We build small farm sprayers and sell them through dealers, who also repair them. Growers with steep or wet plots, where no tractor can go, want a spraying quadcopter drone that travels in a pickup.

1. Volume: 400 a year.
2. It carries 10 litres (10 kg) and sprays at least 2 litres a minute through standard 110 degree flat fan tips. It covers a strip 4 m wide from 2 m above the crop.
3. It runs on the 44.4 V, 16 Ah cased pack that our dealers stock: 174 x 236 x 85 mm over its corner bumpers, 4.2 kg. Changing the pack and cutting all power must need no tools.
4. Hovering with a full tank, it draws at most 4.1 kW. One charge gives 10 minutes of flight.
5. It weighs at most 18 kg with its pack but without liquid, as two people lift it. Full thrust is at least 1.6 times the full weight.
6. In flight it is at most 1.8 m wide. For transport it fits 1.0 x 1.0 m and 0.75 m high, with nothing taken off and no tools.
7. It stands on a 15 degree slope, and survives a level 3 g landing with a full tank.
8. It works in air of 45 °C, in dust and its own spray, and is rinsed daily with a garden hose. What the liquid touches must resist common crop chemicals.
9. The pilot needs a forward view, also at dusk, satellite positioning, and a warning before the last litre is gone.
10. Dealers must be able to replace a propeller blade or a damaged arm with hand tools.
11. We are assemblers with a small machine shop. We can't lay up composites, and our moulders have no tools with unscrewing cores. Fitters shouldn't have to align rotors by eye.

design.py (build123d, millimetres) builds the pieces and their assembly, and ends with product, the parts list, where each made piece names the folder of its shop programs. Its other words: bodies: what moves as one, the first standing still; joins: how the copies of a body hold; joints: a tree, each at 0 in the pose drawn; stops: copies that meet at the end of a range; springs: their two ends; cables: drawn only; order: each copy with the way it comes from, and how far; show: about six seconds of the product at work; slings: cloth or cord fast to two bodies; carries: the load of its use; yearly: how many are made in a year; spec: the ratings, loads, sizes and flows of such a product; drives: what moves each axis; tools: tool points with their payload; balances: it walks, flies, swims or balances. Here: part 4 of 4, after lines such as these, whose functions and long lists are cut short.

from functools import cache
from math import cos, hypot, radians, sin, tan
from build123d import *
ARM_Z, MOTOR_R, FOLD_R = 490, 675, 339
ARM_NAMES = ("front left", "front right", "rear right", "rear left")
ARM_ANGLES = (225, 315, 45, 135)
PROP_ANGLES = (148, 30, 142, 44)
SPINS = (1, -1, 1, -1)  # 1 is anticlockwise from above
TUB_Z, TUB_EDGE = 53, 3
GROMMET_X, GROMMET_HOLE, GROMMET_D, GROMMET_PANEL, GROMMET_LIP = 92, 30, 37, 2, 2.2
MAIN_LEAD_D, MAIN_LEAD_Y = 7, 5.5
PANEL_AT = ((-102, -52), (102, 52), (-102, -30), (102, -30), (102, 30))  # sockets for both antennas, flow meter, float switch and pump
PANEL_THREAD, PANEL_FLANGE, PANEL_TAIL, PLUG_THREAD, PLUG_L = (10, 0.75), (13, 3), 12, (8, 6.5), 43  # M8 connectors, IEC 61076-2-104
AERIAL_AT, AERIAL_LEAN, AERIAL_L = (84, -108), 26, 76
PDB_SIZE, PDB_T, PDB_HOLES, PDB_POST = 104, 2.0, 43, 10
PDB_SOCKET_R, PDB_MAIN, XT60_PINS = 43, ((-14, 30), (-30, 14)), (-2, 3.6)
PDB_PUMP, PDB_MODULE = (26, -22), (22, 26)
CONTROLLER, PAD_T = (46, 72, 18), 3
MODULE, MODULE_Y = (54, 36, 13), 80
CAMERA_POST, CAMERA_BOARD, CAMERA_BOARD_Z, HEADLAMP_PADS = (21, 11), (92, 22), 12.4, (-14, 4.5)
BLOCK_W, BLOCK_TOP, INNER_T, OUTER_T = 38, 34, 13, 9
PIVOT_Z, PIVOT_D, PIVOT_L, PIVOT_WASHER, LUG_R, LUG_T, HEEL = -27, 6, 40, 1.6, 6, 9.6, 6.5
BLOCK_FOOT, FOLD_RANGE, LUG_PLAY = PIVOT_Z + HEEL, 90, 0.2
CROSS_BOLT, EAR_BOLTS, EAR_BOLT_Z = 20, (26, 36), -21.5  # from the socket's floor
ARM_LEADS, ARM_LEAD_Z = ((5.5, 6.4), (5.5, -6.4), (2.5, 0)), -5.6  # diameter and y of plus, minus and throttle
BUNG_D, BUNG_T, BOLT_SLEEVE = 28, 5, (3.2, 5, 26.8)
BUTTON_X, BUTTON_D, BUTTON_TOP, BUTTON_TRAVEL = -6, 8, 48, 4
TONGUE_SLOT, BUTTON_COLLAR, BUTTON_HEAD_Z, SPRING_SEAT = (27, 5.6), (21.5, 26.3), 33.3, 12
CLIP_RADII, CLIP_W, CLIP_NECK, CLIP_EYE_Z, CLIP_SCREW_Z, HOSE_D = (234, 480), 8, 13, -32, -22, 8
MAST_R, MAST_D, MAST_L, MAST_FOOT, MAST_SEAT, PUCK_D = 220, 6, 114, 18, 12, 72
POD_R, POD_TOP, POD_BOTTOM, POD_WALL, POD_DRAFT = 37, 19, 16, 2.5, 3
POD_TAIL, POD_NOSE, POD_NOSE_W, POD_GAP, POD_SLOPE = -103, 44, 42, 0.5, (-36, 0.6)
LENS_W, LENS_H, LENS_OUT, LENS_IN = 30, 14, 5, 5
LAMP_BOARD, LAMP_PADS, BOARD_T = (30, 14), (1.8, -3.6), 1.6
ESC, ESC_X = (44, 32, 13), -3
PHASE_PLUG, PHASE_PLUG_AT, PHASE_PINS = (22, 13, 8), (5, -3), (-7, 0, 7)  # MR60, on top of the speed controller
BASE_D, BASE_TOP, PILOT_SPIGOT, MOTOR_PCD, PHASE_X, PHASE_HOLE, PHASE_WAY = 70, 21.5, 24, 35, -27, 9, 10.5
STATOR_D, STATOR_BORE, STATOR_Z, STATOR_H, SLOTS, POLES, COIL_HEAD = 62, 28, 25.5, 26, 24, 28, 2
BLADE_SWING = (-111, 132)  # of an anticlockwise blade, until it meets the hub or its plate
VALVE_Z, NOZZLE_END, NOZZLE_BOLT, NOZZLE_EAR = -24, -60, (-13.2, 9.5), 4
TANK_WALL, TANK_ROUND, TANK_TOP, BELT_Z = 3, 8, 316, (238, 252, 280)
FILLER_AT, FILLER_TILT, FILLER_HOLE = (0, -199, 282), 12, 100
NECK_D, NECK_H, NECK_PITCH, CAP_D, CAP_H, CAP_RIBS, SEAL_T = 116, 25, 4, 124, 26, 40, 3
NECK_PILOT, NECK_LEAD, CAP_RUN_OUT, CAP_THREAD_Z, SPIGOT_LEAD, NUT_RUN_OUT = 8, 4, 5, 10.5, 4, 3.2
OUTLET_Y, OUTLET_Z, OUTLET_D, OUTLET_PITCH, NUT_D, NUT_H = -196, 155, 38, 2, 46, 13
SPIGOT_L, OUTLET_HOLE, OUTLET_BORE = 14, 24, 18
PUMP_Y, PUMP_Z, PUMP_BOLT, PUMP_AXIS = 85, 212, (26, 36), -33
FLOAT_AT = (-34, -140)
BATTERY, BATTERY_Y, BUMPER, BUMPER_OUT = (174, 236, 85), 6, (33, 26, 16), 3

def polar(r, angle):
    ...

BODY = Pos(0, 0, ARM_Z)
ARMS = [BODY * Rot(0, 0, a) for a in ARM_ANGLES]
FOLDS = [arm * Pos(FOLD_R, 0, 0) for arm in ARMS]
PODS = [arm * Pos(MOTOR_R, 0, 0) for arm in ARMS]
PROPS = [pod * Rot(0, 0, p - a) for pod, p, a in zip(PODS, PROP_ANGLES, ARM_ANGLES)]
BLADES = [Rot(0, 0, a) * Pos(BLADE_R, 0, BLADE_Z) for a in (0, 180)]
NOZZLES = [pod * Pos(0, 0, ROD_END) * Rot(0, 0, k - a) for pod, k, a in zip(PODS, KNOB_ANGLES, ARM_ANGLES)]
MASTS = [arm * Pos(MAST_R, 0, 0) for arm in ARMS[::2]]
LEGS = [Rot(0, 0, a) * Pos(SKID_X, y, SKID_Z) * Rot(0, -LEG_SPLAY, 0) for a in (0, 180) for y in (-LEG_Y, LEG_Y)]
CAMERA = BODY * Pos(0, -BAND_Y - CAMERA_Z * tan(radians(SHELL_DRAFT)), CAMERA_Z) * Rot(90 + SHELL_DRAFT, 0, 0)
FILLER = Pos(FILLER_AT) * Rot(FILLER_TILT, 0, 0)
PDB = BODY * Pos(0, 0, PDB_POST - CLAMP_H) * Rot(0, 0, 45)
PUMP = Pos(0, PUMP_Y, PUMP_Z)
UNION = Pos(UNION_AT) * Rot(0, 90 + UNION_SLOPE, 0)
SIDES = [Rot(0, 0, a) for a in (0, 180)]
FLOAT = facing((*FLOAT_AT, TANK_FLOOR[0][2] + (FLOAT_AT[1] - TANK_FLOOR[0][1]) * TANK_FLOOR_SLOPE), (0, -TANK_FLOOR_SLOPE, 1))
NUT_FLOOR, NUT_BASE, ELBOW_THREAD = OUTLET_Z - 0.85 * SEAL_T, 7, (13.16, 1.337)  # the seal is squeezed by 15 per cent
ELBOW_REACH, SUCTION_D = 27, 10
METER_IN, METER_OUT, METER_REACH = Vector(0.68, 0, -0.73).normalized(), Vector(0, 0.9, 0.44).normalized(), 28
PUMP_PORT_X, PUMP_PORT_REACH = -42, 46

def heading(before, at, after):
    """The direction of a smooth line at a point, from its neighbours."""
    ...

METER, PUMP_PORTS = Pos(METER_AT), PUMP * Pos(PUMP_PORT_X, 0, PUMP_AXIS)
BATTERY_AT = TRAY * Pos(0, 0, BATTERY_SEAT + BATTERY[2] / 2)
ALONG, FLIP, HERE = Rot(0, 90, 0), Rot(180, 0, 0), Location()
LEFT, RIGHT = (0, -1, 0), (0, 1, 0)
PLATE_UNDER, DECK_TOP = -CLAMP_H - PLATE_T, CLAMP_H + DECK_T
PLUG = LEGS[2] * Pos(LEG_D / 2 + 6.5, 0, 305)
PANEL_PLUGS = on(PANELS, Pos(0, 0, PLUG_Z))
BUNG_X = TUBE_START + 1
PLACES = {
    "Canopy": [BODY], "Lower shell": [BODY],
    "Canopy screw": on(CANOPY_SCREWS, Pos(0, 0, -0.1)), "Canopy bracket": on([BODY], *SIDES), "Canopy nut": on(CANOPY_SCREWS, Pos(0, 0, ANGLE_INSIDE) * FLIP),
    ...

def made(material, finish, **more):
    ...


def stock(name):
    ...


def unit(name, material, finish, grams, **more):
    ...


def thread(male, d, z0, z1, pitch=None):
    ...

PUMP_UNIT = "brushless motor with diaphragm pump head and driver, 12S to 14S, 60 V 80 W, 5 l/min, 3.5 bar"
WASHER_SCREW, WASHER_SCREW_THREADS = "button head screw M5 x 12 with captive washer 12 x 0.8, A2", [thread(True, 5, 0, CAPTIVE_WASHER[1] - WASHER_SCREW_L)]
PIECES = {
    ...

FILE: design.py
    "Tether nut": stock("ISO10511 M3"),
    "Outlet spigot": made("HDPE", "#d3d5f2 plastic", threads=[thread(True, OUTLET_D, SPIGOT_LEAD, SPIGOT_L, OUTLET_PITCH)]),
    "Outlet nut": made("PP", "white plastic", threads=[thread(False, OUTLET_D, NUT_RUN_OUT, NUT_H, OUTLET_PITCH), thread(False, ELBOW_THREAD[0], -NUT_BASE, 0, ELBOW_THREAD[1])]),
    "Outlet seal": made("rubber FKM", "black rubber"),
    "Outlet elbow": unit("push-in fitting", "PBT", "black plastic", 20, threads=[thread(True, ELBOW_THREAD[0], 14, 21, ELBOW_THREAD[1])]),
    "Large release collar": unit("push-in fitting", "acetal (POM)", "#2b5fe0 plastic", 0.6),
    "Outlet hose": unit("polyurethane hose 10 x 8", "TPU", "#9aa2b2 plastic", 5, tube=SUCTION_D),
    "Flow meter": unit("pulse flow meter 0.2 to 6 l/min, 5 V, push-in ports", "acetal (POM)", "black plastic", 35),
    "Suction hose": unit("polyurethane hose 10 x 8", "TPU", "#9aa2b2 plastic", 9, tube=SUCTION_D),
    "Delivery hose": unit("polyurethane hose 8 x 6, 10 bar", "TPU", "#c9ced6 plastic", 15, tube=HOSE_D),
    "Riser hose": unit("polyurethane hose 8 x 6, 10 bar", "TPU", "#c9ced6 plastic", 7, tube=HOSE_D),
    "Cross hose": unit("polyurethane hose 8 x 6, 10 bar", "TPU", "#c9ced6 plastic", 18, tube=HOSE_D),
    "Arm hose": unit("polyurethane hose 8 x 6, 10 bar", "TPU", "#c9ced6 plastic", 15, tube=HOSE_D),
    "Opposite arm hose": unit("polyurethane hose 8 x 6, 10 bar", "TPU", "#c9ced6 plastic", 15, tube=HOSE_D),
    "Pump": unit(PUMP_UNIT, "PA6-GF30", "black plastic", 310),
    "Pump rotor": unit(PUMP_UNIT, "stainless steel 304", "stainless steel", 80),
    "Pump screw": unit(WASHER_SCREW, "stainless steel 304", "stainless steel", 3.2, threads=WASHER_SCREW_THREADS),
    "Float switch": unit("float level switch M8, reed contact", "PP", "white plastic", 8, threads=[thread(True, 8, 0, -8, 1.25)]),
    "Float seal": unit("flat sealing washer 8 x 16 x 1.5", "rubber FKM", "black rubber", 0.4),
    "Float nut": stock("ISO4035 M8"),
    "Hose tee": unit("push-in fitting", "PBT", "black plastic", 9),
    "Tee tie": unit("cable tie 4.8 x 200, nylon, 220 N", "PA6", "black plastic", 0.8, flexible=True),
    "Tee clip": unit("self-adhesive pipe clip 14 mm", "PA6", "black plastic", 1),
    "Battery tray": made("aluminium 5052-H32", "aluminium"),
    "Tray screw": unit(WASHER_SCREW, "stainless steel 304", "stainless steel", 3.2, threads=WASHER_SCREW_THREADS),
    "Battery pad": made("rubber EPDM", "black rubber"),
    "Battery": unit("lithium polymer battery 12S 44.4 V 16 Ah, 20 C, cased, with 300 A fuse, protection board and thermistor", "PC-ABS", "#cfc8cc plastic", 4120),
    "Battery bumper": unit("lithium polymer battery 12S 44.4 V 16 Ah, 20 C, cased, with 300 A fuse, protection board and thermistor", "TPU", "#7d766c plastic", 10),
    "Battery strap": unit("hook-and-loop strap 25 x 450", "fabric", "black fabric", 14),
    "Rear strap": unit("hook-and-loop strap 20 x 350", "fabric", "black fabric", 9),
    "Main plug": unit("anti-spark plug, 7 mm poles, 150 A, 250 A peak", "PA6", "#f2b21c plastic", 12),
    "Battery socket": unit("anti-spark socket, 7 mm poles, 150 A, 250 A peak", "PA6", "#f2b21c plastic", 12),
    "Plug tie": unit("cable tie 4.8 x 200, nylon, 220 N", "PA6", "black plastic", 0.8, flexible=True),
}
for name, piece in PIECES.items():
    if "bought" not in piece:
        piece["folder"] = name.lower().replace(" ", "_")


def one(name, k=0):
    return f"{name}-{k + 1}"


def share(name, k=0, of=1):
    """The copies of a piece that go to the k-th of so many like units."""
    count = len(PLACES[name]) // of
    return [one(name, k * count + i) for i in range(count)]


def shares(names, k=0, of=1):
    return [copy for name in names for copy in share(name, k, of)]


def point(frame, *at):
    return [round(v, 3) for v in (frame * Pos(*at)).position]


def way(frame, *direction):
    return [round(a - b, 5) for a, b in zip((frame * Pos(*direction)).position, frame.position)]


def blade(k, j):
    return one("Anticlockwise blade" if SPINS[k] > 0 else "Clockwise blade", k // 2 * 2 + j)


def hose(k):
    return one("Opposite arm hose" if k % 2 else "Arm hose", k // 2)


def knob(k):
    return one("Valve knob", k) if k < 3 else one("Green valve knob")


# ---- What moves as one
ON_ARM = ("Outer hinge", "Pivot bush", "Outer tube", "Pod top", "Pod bottom", "Pod clamp screw", "Pod nose screw", "Pod gasket", "Speed controller", "Phase plug", "Lamp lens",
          "Lamp board", "Motor base", "Stator", "Winding", "Motor screw", "Lead bush", "Bearing outer ring", "Rod mount", "Rod screw", "Rod sleeve", "Drop rod", "Rod pin",
          "Nozzle body", "Nozzle tip", "Nozzle cap", "Nozzle screw", "Nozzle nut", "Drop hose", "Hose union", "Small release collar")
ON_ROTOR = ("Bell", "Magnet ring", "Motor shaft", "Bearing inner ring", "Bell spacer", "Shim", "Circlip", "Blade hub", "Hub screw", "Blade plate", "Hub centre screw", "Blade washer",
            "Blade bolt", "Blade nut")
bodies = {"frame": ["Lower plate-1"], "pump rotor": ["Pump rotor-1"], "filler cap": ["Filler cap-1", "Cap seal-1", "Vent plug-1", "Tether screw-1", "Tether nut-1"]}
joints = [{"name": "pump", "type": "hinge", "on": "frame", "moves": "pump rotor", "at": point(PUMP, 0, 0, PUMP_AXIS), "axis": [1, 0, 0]},
          {"name": "filler cap", "type": "screw", "on": "frame", "moves": "filler cap", "at": list(FILLER_AT), "axis": way(FILLER, 0, 0, 1), "pitch": NECK_PITCH,
           "range": [0, 1080], "comes_out": True}]
drives = [{"joint": "pump", "by": ["Pump-1", "Pump rotor-1"], "rated": 0.2, "peak": 0.4, "speed": 18000}]
stops, springs = [], []
for k, side in enumerate(ARM_NAMES):
    arm, button, rotor, fold, latch = (f"{side} {what}" for what in ("arm", "button", "rotor", "fold", "latch"))
    bodies[arm] = [*shares(ON_ARM, k, 4), *shares(("Cross bolt", "Cross nut", "Bolt sleeve", "Tube bung", "Ear screw", "Hose clip", "Clip screw"), 2 * k + 1, 8), knob(k), one("Release collar", k)]
    bodies[button] = shares(("Latch button", "Latch clip"), k, 4)
    bodies[rotor] = shares(ON_ROTOR, k, 4)
    joints += [
        {"name": latch, "type": "slide", "on": "frame", "moves": button, "at": point(FOLDS[k], BUTTON_X, 0, BLOCK_TOP), "axis": [0, 0, -1], "range": [0, BUTTON_TRAVEL]},
        {"name": fold, "type": "hinge", "on": "frame", "moves": arm, "at": point(FOLDS[k], 0, 0, PIVOT_Z), "axis": way(FOLDS[k], 0, 1, 0), "range": [0, FOLD_RANGE],
         "after": {latch: BUTTON_TRAVEL}, "holds_by": [one("Latch button", k), one("Outer hinge", k)]},
        {"name": rotor, "type": "hinge", "on": arm, "moves": rotor, "at": point(PODS[k], 0, 0, STATOR_Z), "axis": [0, 0, SPINS[k]]}]
    for j in range(2):
        name = f"{side} blade {j + 1}"
        bodies[name] = [blade(k, j), one("Blade bush", 2 * k + j)]
        joints.append({"name": name, "type": "hinge", "on": rotor, "moves": name, "at": point(PROPS[k] * BLADES[j], 0, 0, 0), "axis": [0, 0, 1], "range": sorted(SPINS[k] * angle for angle in BLADE_SWING),
                       "holds_by": [one("Blade washer", 4 * k + 2 * j), blade(k, j)]})
    drives.append({"joint": rotor, "by": [one("Stator", k), one("Magnet ring", k)], "rated": 2.6, "peak": 4.3, "speed": 27000})
    stops += [{"joint": fold, "at": at, "between": [one("Outer hinge", k), one("Inner hinge", k)]} for at in (0, FOLD_RANGE)]
    stops += [{"joint": latch, "at": at, "between": [one(piece, k), one("Inner hinge", k)]} for at, piece in ((0, "Latch clip"), (BUTTON_TRAVEL, "Latch button"))]
    springs.append({"copy": one("Latch spring", k), "from": ["frame", point(FOLDS[k], BUTTON_X, 0, SPRING_SEAT)], "to": [button, point(FOLDS[k], BUTTON_X, 0, BUTTON_COLLAR[0])]})

# ---- Joins
# Screws in metal are set with medium thread locker; the nuts of the pivot, cross, tee, tether, nozzle and blade bolts have nylon inserts.
# Glue is retaining compound in the motors, heat-conducting adhesive under the speed controllers, sealant at the lenses, foam tape on the deck, and epoxy at the masts and leg plugs.
# The screws in the tank's inserts get only 1 N m, so that the knurls don't turn.
# The bell's press fit in the magnet ring is made with retaining compound too.
joins = [["Damping pad-1", "Deck-1", "glue"], ["Flight controller-1", "Damping pad-1", "glue"], ["Power module-1", "Deck-1", "glue"], ["Receiver-1", "Deck-1", "glue"],
         ["Filler neck-1", "Tank-1", "weld"], ["Outlet spigot-1", "Tank-1", "weld"], ["Strainer-1", "Filler neck-1", "rests"], ["Cap seal-1", "Filler cap-1", "press"], ["Vent plug-1", "Filler cap-1", "snap"], ["Camera module-1", "Headlamp board-1", "glue"],
         ["Outlet hose-1", "Outlet elbow-1", "press"], ["Outlet hose-1", "Flow meter-1", "press"], ["Suction hose-1", "Flow meter-1", "press"], ["Suction hose-1", "Pump-1", "press"],
         ["Delivery hose-1", "Pump-1", "press"], ["Delivery hose-1", "Hose tee-1", "press"], ["Riser hose-1", "Hose tee-1", "press"], ["Riser hose-1", "Hose tee-2", "press"],
         ["Cross hose-1", "Hose tee-1", "press"], ["Cross hose-1", "Hose tee-3", "press"], ["Battery socket-1", "Main plug-1", "press"],
         ["Plug tie-1", "Main plug-1", "tie"], ["Plug tie-1", "Leg-3", "tie"], ["Tee tie-1", "Hose tee-1", "tie"], ["Tee tie-1", "Leg-2", "tie"]]
joins += [[band, held, "tie"] for band in ("Battery strap-1", "Rear strap-1") for held in ("Battery tray-1", "Battery-1")]
joins += [[cord, "Lower shell-1", "glue"] for cord in shares(("Side seal", "End seal"))]
joins += [[nut, one("Canopy bracket", k // 2), "press"] for k, nut in enumerate(share("Canopy nut"))]
joins += [[insert, "Tank-1", "press"] for insert in share("Tank insert")]
joins += [[bumper, "Battery-1", "glue"] for bumper in share("Battery bumper")]
joins += [[pad, "Battery tray-1", "glue"] for pad in share("Battery pad")]
for k, clip in enumerate(share("Tee clip")):
    joins += [[clip, "Lower shell-1", "glue"], [clip, one("Hose tee", 1 + k // 2), "clamp"]]
joins += [[grommet, "Lower shell-1", "snap"] for grommet in share("Grommet")]
for k in range(2):
    joins += [[one("Mast clamp", k), one("Inner tube", 2 * k), "clamp"], [one("Mast", k), one("Mast clamp", k), "glue"], [one("Satellite antenna", k), one("Mast", k), "glue"]]
for k in range(4):
    joins += [[one(a, k), one(b, k), how] for a, b, how in (
        ("Arm socket", "Arm plug", "press"), ("Inner hinge", "Inner tube", "clamp"), ("Outer hinge", "Outer tube", "clamp"), ("Root collar", "Inner tube", "press"),
        ("Pivot bush", "Outer hinge", "press"), ("Pod top", "Outer tube", "clamp"), ("Pod bottom", "Outer tube", "clamp"), ("Speed controller", "Pod bottom", "glue"),
        ("Lamp lens", "Pod bottom", "glue"), ("Lamp board", "Lamp lens", "glue"), ("Stator", "Motor base", "glue"), ("Magnet ring", "Bell", "press"),
        ("Lead bush", "Pod top", "press"), ("Motor shaft", "Bell", "press"), ("Rod sleeve", "Rod mount", "press"), ("Rod sleeve", "Drop rod", "press"), ("Nozzle body", "Drop rod", "clamp"),
        ("Drop hose", "Nozzle body", "press"), ("Drop hose", "Hose union", "press"), ("Tank bracket", "Leg", "clamp"), ("Leg plug", "Leg", "glue"),
        ("Phase plug", "Speed controller", "press"))]
    joins += [[one("Arm fuse", k), "Distribution board-1", "solder"], [one("Arm socket", k), "Distribution board-1", "solder"], [one("Skid sleeve", k), one("Skid", k // 2), "press"]]
    joins += [[pin, one("Root saddle", k), "press"] for pin in shares(("Cap dowel", "Key pin"), k, 4)]
    joins += [[bung, one(tube, k), "press"] for bung, tube in zip(share("Tube bung", k, 4), ("Inner tube", "Outer tube"))]
    joins += [[gasket, one("Pod bottom", k), "glue"] for gasket in share("Pod gasket", k, 4)]
    joins += [[pin, one(core, k), "press"] for pin, core in zip(share("Rod pin", k, 4), ("Rod mount", "Drop rod"))]
    joins += [[bush, blade(k, j), "press"] for j, bush in enumerate(share("Blade bush", k, 4))]
    joins += [[hose(k), one("Hose tee", 1 if k in (1, 2) else 2), "press"], [hose(k), one("Hose union", k), "press"]]
    joins += [[half, one("Inner tube", k), "clamp"] for half in shares(("Root saddle", "Root cap"), k, 4)]
    joins += [[clip, one(tube, k), "clamp"] for clip, tube in zip(share("Hose clip", k, 4), ("Inner tube", "Outer tube"))]
    joins += [[ring, one("Motor base", k), "glue"] for ring in share("Bearing outer ring", k, 4)]
    joins += [[ring, one("Motor shaft", k), "press"] for ring in share("Bearing inner ring", k, 4)]  # a light push fit, between spacer and circlip


# ---- Supply rails and leads
# 44.4 V (50.4 full), 81 A in hover with a full tank and 180 A peak: battery, two 8 AWG leads, anti-spark plug, distribution board. Pulling the plug cuts every drive.
#   Every unit on this rail is rated 60 V or more. The board's clamp stands off 51 V and holds a surge under 83 V, below the 100 V of switches, capacitors and power module.
#   to each speed controller, 20 A in hover and 45 A peak: slow 80 A fuse on the board, XT60 plug, two 12 AWG leads in braided sleeving through the arm; from its MR60 socket, the winding's own three tails
#   to the pump's own driver, 2 A: fuse, keyed plug on the board, sealed M8 socket in the floor, one three-core lead with the throttle
#   to the power module, 0.6 A: fuse, keyed plug on the board, one two-core lead
# 12 V, 2 A from the power module: receiver, camera and headlamp board. 12 V, 20 mA from each speed controller: its lamp board.
# 5 V, 3 A from the power module: flight controller, and through it and a sealed M8 socket each, both satellite antennas, the flow meter and the float switch.
# The float switch warns at 0.7 litres, and the flow meter tells when the tank is dry.
# Signals: a throttle lead from the flight controller to each speed controller and to the pump; the receiver's link to the flight controller, which disarms the drives.
def lead(d, finish, *runs):
    """A cable through runs of (body, frame, points); its direction at each point follows its neighbours."""
    stations = [(body, Vector(point(frame, *p))) for body, frame, points in runs for p in points]
    through = []
    for k, (body, at) in enumerate(stations):
        along = heading(stations[max(k - 1, 0)][1], at, stations[min(k + 1, len(stations) - 1)][1])
        through.append([body, [round(v, 2) for v in at], [round(v, 3) for v in along]])
    return {"d": d, "finish": finish, "through": through}


def fixed(frame, *points):
    return "frame", frame, points


RED, BLACK = "red rubber", "black rubber"
PORT_X, PORT_Z = CONTROLLER[0] / 2 - 1, DECK_TOP + PAD_T + CONTROLLER[2] / 2
MODULE_Z, ESC_Z = DECK_TOP + MODULE[2] / 2, POD_WALL - POD_BOTTOM + ESC[2] / 2
COIL_START, COIL_R, COIL_PITCH, COIL_TURNS = 124, 8.5, 54, 3  # the leads lie coiled in the inner tube: 65 of slack for the 35 that folding takes
cables = []


def to_socket(k, port_y):
    """From a port of the flight controller down through the windows of deck and plate to a socket in the floor."""
    x, y = PANEL_AT[k]
    s, inside = (1 if x > 0 else -1), max(-34, min(y, 34))
    return fixed(BODY, (s * PORT_X, port_y, PORT_Z), (s * 40, port_y, PORT_Z), (s * 74, (port_y + inside) / 2, 26), (s * 94, 0.9 * inside, -2), (s * 99, inside, -19), (x, y, PANEL_TAIL - TUB_Z))


def from_plug(k):
    return fixed(PANEL_PLUGS[k], (0, 0, PLUG_L), (0, 0, PLUG_L + 5))


for k, side in enumerate(ARM_NAMES):
    arm, (sx, sy) = f"{side} arm", (1 if v > 0 else -1 for v in polar(1, ARM_ANGLES[k]))
    for (d, y), finish, angle in zip(ARM_LEADS, (RED, BLACK, "white rubber"), (-41, -139, -90)):
        start = [fixed(ARMS[k], (PDB_SOCKET_R + 28, XT60_PINS[1] * y / abs(y), -2))] if y else [
            fixed(BODY, (sx * PORT_X, sy * 22, PORT_Z), (sx * 34, sy * 22, PORT_Z - 1), (sx * 45, sy * 26, 19)), fixed(ARMS[k], (74, 0, 7), (86, 0, -3))]
        coil = [(COIL_START + COIL_PITCH * n / 4, *polar(COIL_R, angle + 90 * n)) for n in range(4 * COIL_TURNS + 1)]
        ends = [[(x, y, ARM_LEAD_Z) for x in xs] for xs in ((BUNG_X, BUNG_X + BUNG_T), (FOLD_R - INNER_T - CROSS_BOLT, FOLD_R - INNER_T))]  # under the cross bolt and the button's stem
        cables.append(lead(d, finish, *start, fixed(ARMS[k], *ends[0], *coil, *ends[1]), (arm, FOLDS[k], [(x, y, ARM_LEAD_Z) for x in (OUTER_T, OUTER_T + CROSS_BOLT)]),
                           (arm, PODS[k], [(POD_TAIL, y, ARM_LEAD_Z), (-52, y, ARM_LEAD_Z), (ESC_X - ESC[0] / 2, 1.3 * y, ESC_Z + 1)])))
    for n, (dx, (x, y)) in enumerate(zip(PHASE_PINS, (polar(1.9, angle) for angle in (0, 120, 240)))):  # a loop of slack lets the pod be opened
        pin, z = ESC_X + PHASE_PLUG_AT[0] + dx, ESC_Z + (ESC[2] + PHASE_PLUG[2]) / 2
        loop = [(pin, PHASE_PLUG_AT[1] + PHASE_PLUG[1], z), (pin - 2 - n, 17 + 2.5 * n, z), (1.5 * n - 14, 21 + 4 * n, z), (-21.5 - 3 * n, 14 + n, z)]
        cables.append(lead(3.3, BLACK, (arm, PODS[k], [*loop, (PHASE_X + 1.6 * x, y + 4, z + 3 - n), (PHASE_X + x, y, POD_TOP - 4.5), (PHASE_X + x, y, STATOR_Z - COIL_HEAD)])))
    for finish, y in ((RED, LAMP_PADS[0]), (BLACK, -LAMP_PADS[0])):
        cables.append(lead(1.3, finish, (arm, PODS[k], [(ESC_X + ESC[0] / 2, y, ESC_Z + 3), (28, y, LAMP_PADS[1]), (POD_NOSE - LENS_IN - BOARD_T, y, LAMP_PADS[1])])))
for finish, s, pad in ((RED, 1, PDB_MAIN[0]), (BLACK, -1, PDB_MAIN[1])):
    y, out = MAIN_LEAD_Y * s, (s < 0) * 14
    cables += [lead(MAIN_LEAD_D, finish, fixed(BATTERY_AT, (-46 - 8 * s, BATTERY[1] / 2 - BUMPER_OUT, 8), (-62 - 8 * s, 146 - 5 * s, 8)),
                    fixed(HERE, (-140, 150 - 6 * s, 340), (-196, 122 - 6 * s, 282), (-208 - out, 112 - 6 * s, 234 - 2 * out), (-224 - 1.7 * out, 86 - 4 * s, 216 - 1.7 * out)),
                    fixed(PLUG, (16 + out / 2, y, -62), (0, y, -24))),
               lead(MAIN_LEAD_D, finish, fixed(PLUG, (0, y, 24), (0, y + 3, 50)), fixed(HERE, (-152, 36 + 5 * s, 388), (-108, 14 + 5 * s, 400)),
                    fixed(BODY, (-GROMMET_X, y, -62), (-GROMMET_X, y, -46), (-GROMMET_X + 2, y, -22), (-76, 11 * s, 6), (-52, 11 * s, 11)), fixed(PDB, (*pad, PDB_T)))]
cables += [
    lead(4, BLACK, fixed(PDB, (*PDB_PUMP, PDB_T)), fixed(BODY, (44, 3, 10), (70, 8, 10), (92, 22, -12), (PANEL_AT[4][0], PANEL_AT[4][1] - 1.5, PANEL_TAIL - TUB_Z))),
    lead(2, BLACK, to_socket(4, 11)),
    lead(5, BLACK, from_plug(4), fixed(HERE, (110, 46, 370), (136, 88, 342), (166, 100, 316), (188, 96, 274), (186, 92, 228), (130, 90, 184)), fixed(PUMP, (84, 0, PUMP_AXIS), (56, 0, PUMP_AXIS))),
    lead(4, BLACK, fixed(PDB, (*PDB_MODULE, PDB_T)), fixed(BODY, (8, 31, 9), (30, 24, 12), (56, 18, 16), (66, 34, 30), (56, 66, MODULE_Z), (MODULE[0] / 2 - 1, MODULE_Y - 5.5, MODULE_Z))),
    lead(3, BLACK, fixed(BODY, (0, MODULE_Y - MODULE[1] / 2, MODULE_Z), (0, CONTROLLER[1] / 2, PORT_Z))),
    lead(3, BLACK, fixed(BODY, (0, MODULE[1] / 2 - MODULE_Y, MODULE_Z), (0, -CONTROLLER[1] / 2, PORT_Z))),
    lead(3, BLACK, fixed(BODY, (1 - MODULE[0] / 2, MODULE_Y - 5.5, MODULE_Z), (-54, 62, MODULE_Z), (-60, 0, 40), (-54, -62, MODULE_Z), (1 - MODULE[0] / 2, 5.5 - MODULE_Y, MODULE_Z))),
    lead(3, BLACK, to_socket(2, -11)),
    lead(3, BLACK, from_plug(2), fixed(HERE, (-110, -42, 370), (-140, -86, 338), (-176, -96, 298), (-186, -100, 248), (-174, -140, 216), (-160, -182, 208)), fixed(METER, (-9, 0, 14))),
    lead(2.5, BLACK, to_socket(3, -11)),
    lead(2.5, BLACK, from_plug(3), fixed(HERE, (114, -34, 368), (154, -40, 334), (184, -42, 282), (184, -46, 228), (90, -80, 180), (0, -132, 164)), fixed(FLOAT, (0, 0, -20), (0, 0, -8)))]
for k, s in enumerate((-1, 1)):
    cables += [
        lead(3, BLACK, fixed(MASTS[k], (0, s * -9, MAST_FOOT + MAST_L - 4), (-2, s * -12, 80), (-9, s * -22, 24), (-14, s * -24, -10), (-30, s * -16, -56)),
             fixed(HERE, (s * 120, s * 100, 404), (s * 110, s * 76, 382), (s * 104, s * 59, 382)), fixed(PANEL_PLUGS[k], *from_plug(k)[2][::-1])),
        lead(3, BLACK, to_socket(k, 0)),
        lead(1.8, BLACK, fixed(BODY, (s * (MODULE[0] / 2 - 1), -MODULE_Y - 5.5, MODULE_Z), (s * 44, -100, MODULE_Z), (s * 56, -126, 16), (s * 62, -128, -22), (s * 78, -112, -32),
                               (s * AERIAL_AT[0], AERIAL_AT[1], 8 - TUB_Z))),
        lead(2.4, BLACK, fixed(BODY, (s * 14, -MODULE_Y - MODULE[1] / 2, MODULE_Z), (s * 12, -120, 25), (s * 6, -131, 0), (s * 2, -133, -26)),
             fixed(CAMERA, (s * 2, -8, -5), (s * 2, -8, 2), *([(-10, 0, 6), (*HEADLAMP_PADS, CAMERA_BOARD_Z)] if s < 0 else [(0, 0, 9), (0, 0, CAMERA_BOARD_Z + BOARD_T)])))]


# ---- Order of assembly
def place(copy):
    name, _, k = copy.rpartition("-")
    return PLACES[name][int(k) - 1]


def put(names, direction=(0, 0, 1), travel=60, frame=None, **more):
    """Steps that bring each copy in from a direction, given in its own axes or in a frame's."""
    steps = {}
    for copy in names:
        steps.setdefault(tuple(way(frame or place(copy), *direction)), []).append(copy)
    return [{"put": group, "from": list(source), "travel": travel, **more} for source, group in steps.items()]


def laid_in(names, how):
    return [{"put": [copy], "in_place": how} for copy in names]


def group(name, first, steps, frame, direction, travel):
    """A sub-assembly, built aside and then brought in."""
    return [{"group": name, "steps": [{"put": first}, *steps]}, {"put": ["@" + name], "from": way(frame, *direction), "travel": travel}]


OUT, IN, ABOVE, BELOW = (1, 0, 0), (-1, 0, 0), (0, 0, 1), (0, 0, -1)


def motor_steps(k):
    """Each bearing is pushed on by its inner ring, with the shaft's head on the anvil; the outer rings slip into the base."""
    def of(*names):
        return shares(names, k, 4)
    rings = list(zip(of("Bearing outer ring"), of("Bearing inner ring")))
    rotor = put(of("Motor shaft"), travel=50) + put(of("Magnet ring"), BELOW, 30) + put(of("Bell spacer"), BELOW, 45) + put(rings[1], BELOW, 45)
    return (put(of("Stator", "Winding"), travel=30) + group(f"rotor {k + 1}", of("Bell"), rotor, HERE, ABOVE, 40)
            + put(rings[0], BELOW, 15) + put(of("Shim"), BELOW, 10) + put(of("Circlip"), BELOW, 10))


def arm_steps(k):
    def of(*names):
        return shares(names, k, 4)

    def half(j, *names):
        return shares(names, 2 * k + j, 8)
    side, frame = ARM_NAMES[k], ARMS[k]
    steps = (put(of("Latch spring"), travel=30) + put(of("Latch button"), travel=50) + put(of("Latch clip"), OUT, 20, frame)
             + group(f"{side} outer hinge", of("Outer hinge"), put(of("Pivot bush"), BELOW, 35), frame, OUT, 40))
    steps[-1]["aside"] = {copy: [0, 0, -BUTTON_TRAVEL] for copy in of("Latch button", "Latch clip")}
    steps += put(of("Pivot washer"), travel=10) + put(of("Pivot bolt"), travel=60) + put(of("Pivot nut washer"), travel=15) + put(of("Pivot nut"), travel=15)
    for j, (tube, direction) in enumerate((("Inner tube", IN), ("Outer tube", OUT))):
        lining = put(half(j, "Bolt sleeve"), tuple(-v for v in direction), 30, frame) + put(half(j, "Tube bung"), BELOW, 15)
        steps += (group(f"{side} {tube.lower()}", of(tube), lining, frame, direction, 50) + put(half(j, "Cross bolt"), travel=50) + put(half(j, "Cross nut"), travel=15) + put(half(j, "Ear screw"), travel=30)
                  + put(half(j, "Hose clip"), direction, 170, frame) + put(half(j, "Clip screw"), travel=25))
    if k % 2 == 0:
        steps += put([one("Mast clamp", k // 2)], IN, 150, frame) + put([one("Mast screw", k // 2)], travel=30)
    steps += put(of("Root collar"), IN, 120, frame)
    top = group(f"{side} motor", of("Motor base"), motor_steps(k), HERE, ABOVE, 30) + put(of("Motor screw"), travel=30) + put(of("Lead bush"), BELOW, 25)
    steps += group(f"{side} pod top", of("Pod top"), top, HERE, ABOVE, 50)
    bottom = (put(of("Speed controller"), ABOVE, 30, frame) + put(of("Phase plug"), RIGHT, 10) + put(of("Pod gasket"), ABOVE, 15, frame)
              + group(f"{side} lamp", of("Lamp lens"), put(of("Lamp board"), BELOW, 10), HERE, ABOVE, 25)
              + put(of("Rod mount"), BELOW, 20) + put(of("Rod screw"), travel=30))
    steps += group(f"{side} pod bottom", of("Pod bottom"), bottom, HERE, BELOW, 50) + put(of("Pod clamp screw", "Pod nose screw"), travel=40)
    nozzle = put([knob(k)], OUT, 20) + put(of("Nozzle tip"), BELOW, 10) + put(of("Nozzle cap"), BELOW, 35)
    steps += (put(of("Rod sleeve"), BELOW, 30) + put(of("Drop rod"), BELOW, 40) + put(of("Rod pin"), travel=30)
              + group(f"{side} nozzle", of("Nozzle body"), nozzle, HERE, BELOW, 25) + put(of("Nozzle screw"), travel=20) + put(of("Nozzle nut"), travel=15)
              + laid_in(of("Drop hose"), "threaded"))
    collars = put([*of("Small release collar"), one("Release collar", k)], travel=10)
    return steps + group(f"{side} union", of("Hose union"), collars, frame * UNION, BELOW, 25)


order = [{"put": ["Lower shell-1"]}, *put(share("Grommet"), BELOW, 15), *put(share("Aerial"), BELOW, 20), *put(share("Aerial nut"), travel=20)]
order += put(shares(("Signal socket", "Pump socket")), travel=20) + put(share("Socket nut"), travel=20)
order += group("camera", ["Camera housing-1"], put(shares(("Headlamp lens", "Camera module")), BELOW, 40) + put(share("Headlamp board"), BELOW, 30)
               + put(share("Headlamp screw"), travel=25), CAMERA, ABOVE, 20) + put(share("Camera screw"), travel=20)
saddles = [step for k in range(4) for step in group(f"saddle {k + 1}", [one("Root saddle", k)], put(share("Cap dowel", k, 4), travel=15) + put([one("Key pin", k)], BELOW, 15), HERE, ABOVE, 20)]
order += group("lower frame", ["Lower plate-1"], saddles + put(shares(("Frame spacer", "Board post")), travel=20) + put(shares(("Saddle screw", "Plate screw")), travel=20)
               + put(share("Leg socket"), BELOW, 20, HERE) + put(share("Socket screw"), travel=30)
               + group("power board", ["Distribution board-1"], put(shares(("Arm fuse", "Arm socket")), travel=15), HERE, ABOVE, 40) + put(share("Board screw"), travel=30)
               + put(share("Arm plug"), OUT, 12), HERE, ABOVE, 70) + put(share("Shell screw"), travel=50)
for k, side in enumerate(ARM_NAMES):  # each arm is held by its own cap before the next is laid in
    order += group(f"{side} arm", [one("Inner hinge", k)], arm_steps(k), HERE, ABOVE, 360) + put([one("Root cap", k)], travel=30) + put(share("Cap screw", k, 4), travel=30)
order += put(["Deck-1"], travel=30) + put(share("Deck screw"), travel=40)
for k, side in enumerate(SIDES):
    order += group(f"bracket {k + 1}", [one("Canopy bracket", k)], put(share("Canopy nut", k, 2), travel=10), HERE, ABOVE, 30)
order += put(share("Spacer screw"), travel=30)
for k, leg in enumerate(LEGS):
    order += group(f"leg {k + 1}", [one("Leg", k)], put([one("Leg plug", k)], travel=25), leg, BELOW, 110) + put([one("Leg bolt", k)], travel=30)
order += put(share("Tank bracket"), BELOW, 260) + put(share("Bracket screw"), travel=25)
order += put(share("Skid tee")[::2], travel=25) + put(share("Skid"), IN, 25) + put(share("Skid tee")[1::2], travel=25)
order += put(share("Tee bolt"), travel=45) + put(share("Tee nut"), travel=15) + put(share("Skid sleeve"), travel=130)
outlet = put(["Outlet seal-1"], travel=20) + put(["Outlet elbow-1"], BELOW, 20) + put(["Large release collar-1"], travel=10)

tank = (put(share("Tank insert"), travel=30) + [{"group": "float", "steps": [{"put": ["Float switch-1"]}, *put(["Float seal-1"], BELOW, 15)]}]
        + [{"put": ["@float"], "path": [way(FLOAT, 0, 0, 20), [-FLOAT_AT[0], -48, 0], way(FILLER, 0, 0, 120)]}]
        + put(["Float nut-1"], travel=20) + put(["Filler neck-1"], travel=40) + put(["Outlet spigot-1"], BELOW, 15) + group("outlet", ["Outlet nut-1"], outlet, HERE, BELOW, 30)
        + group("pump", ["Pump-1", "Pump rotor-1"], put(["Large release collar-2"], travel=10), HERE, BELOW, 40) + put(share("Pump screw"), travel=70)
        + put(["Battery tray-1"], travel=30) + put(shares(("Tray screw", "Battery pad")), travel=30))
order += group("tank", ["Tank-1"], tank, HERE, LEFT, 480) + put(share("Tank screw"), travel=30)
order += laid_in(["Outlet hose-1"], "threaded") + put(["Flow meter-1"], tuple(-METER_IN), 20) + laid_in(["Suction hose-1"], "threaded")
for k in range(3):
    clips = [step for clip, end in zip(share("Tee clip", k - 1, 2), (BELOW, ABOVE)) for step in put([clip], end, 15)] if k else []
    order += group(f"tee {k + 1}", [one("Hose tee", k)], clips + put(share("Release collar")[4 + 3 * k:7 + 3 * k], travel=10), HERE, OUT if k < 2 else IN, 120)
order += laid_in(["Tee tie-1"], "tied") + put(["Main plug-1"], OUT, 30) + laid_in(["Plug tie-1"], "tied")
order += laid_in(shares(("Delivery hose", "Riser hose", "Cross hose", "Arm hose", "Opposite arm hose")), "threaded") + put(shares(("Signal plug", "Pump plug")), travel=15)
for names in (("Damping pad", "Power module", "Receiver", "Side seal", "End seal"), ("Flight controller",), ("Canopy",), ("Canopy screw",), ("Mast",), ("Satellite antenna",)):
    order += put(shares(names), travel=70)
for k, side in enumerate(ARM_NAMES):
    washers = share("Blade washer", k, 4)
    steps = put(washers[::2], travel=30)
    for j, bush in enumerate(share("Blade bush", k, 4)):
        steps += group(f"{side} blade {j + 1}", [blade(k, j)], put([bush], travel=15), HERE, ABOVE, 30)
    for names in (washers[1::2], [one("Blade plate", k)], shares(("Hub centre screw", "Blade bolt", "Blade nut"), k, 4)):
        steps += put(names, travel=30)
    order += group(f"{side} propeller", [one("Blade hub", k)], steps, HERE, ABOVE, 40) + put(share("Hub screw", k, 4), travel=35)
order += [{"group": "battery", "steps": [{"put": ["Battery-1"]}, *put(share("Battery bumper")[::2], travel=20), *put(share("Battery bumper")[1::2], BELOW, 20)]},
          {"put": ["@battery"], "path": [[0, 0, 1], [0, 340, 0]]}]
order += laid_in(["Battery strap-1", "Rear strap-1"], "threaded") + put(["Battery socket-1"], BELOW, 14) + put(["Strainer-1"], travel=70)
order += group("filler cap", ["Filler cap-1"], put(["Cap seal-1"], BELOW, 30) + put(["Vent plug-1"], travel=15) + put(["Tether screw-1"], travel=15)
               + put(["Tether nut-1"], travel=25), FILLER, ABOVE, 35)


def everywhere(**values):
    """The same move on all four arms."""
    return {f"{side} {joint.replace('_', ' ')}": value for side in ARM_NAMES for joint, value in values.items()}


STOWED = {f"{side} blade {j + 1}": 75 if sin(radians(p - a + 180 * j)) > 0 else -75 for side, p, a in zip(ARM_NAMES, PROP_ANGLES, ARM_ANGLES) for j in range(2)}

product = {
    "name": "Crop-spraying quadcopter, 10 litres",
    "yearly": 400,
    "pieces": PIECES, "bodies": bodies, "joins": joins, "joints": joints, "stops": stops, "springs": springs, "drives": drives, "cables": cables, "order": order,
    "slings": [[hose(k), "frame", f"{side} arm"] for k, side in enumerate(ARM_NAMES)],  # each arm's hose is fast to both, and folds with the arm
    "balances": True,
    "tools": [{"on": "Tank-1", "at": [0, -20, BELT_Z[1]], "payload_kg": 10}],
    "carries": [{"on": ["Tank-1"], "newtons": 100}],
    "show": [{"move": {**everywhere(latch=BUTTON_TRAVEL), **STOWED}, "seconds": 0.5},
             {"move": everywhere(fold=FOLD_RANGE), "seconds": 1.2},
             {"move": everywhere(fold=0), "seconds": 1.2},
             {"move": everywhere(latch=0, blade_1=0, blade_2=0), "seconds": 0.5},
             {"light": True, "seconds": 0.3},
             {"move": {**everywhere(rotor=2880), "pump": 2160}, "seconds": 3.5, "steady": True}],
    "spec": {"grams": 16500, "volts": 44.4, "watts": 3600, "run_hours": 0.19,
             "loads": [{"on": "Motor base-1", "newtons": 112, "way": [0, 0, 1], "at": point(PODS[0], 0, 0, BASE_TOP)}],  # a rotor's full thrust
             "flows": [{"of": "water", "bar": 0.02, "in": [0, OUTLET_Y, OUTLET_Z + SPIGOT_L], "out": point(PUMP, PUMP_PORT_X, 6 - PUMP_PORT_REACH, PUMP_AXIS), "bore": 6},
                       {"of": "water", "bar": 3.5, "in": point(PUMP_PORTS, 0, PUMP_PORT_REACH - 6, 0), "out": point(NOZZLES[0], 0, 0, NOZZLE_END - 8), "bore": 2}]},
}
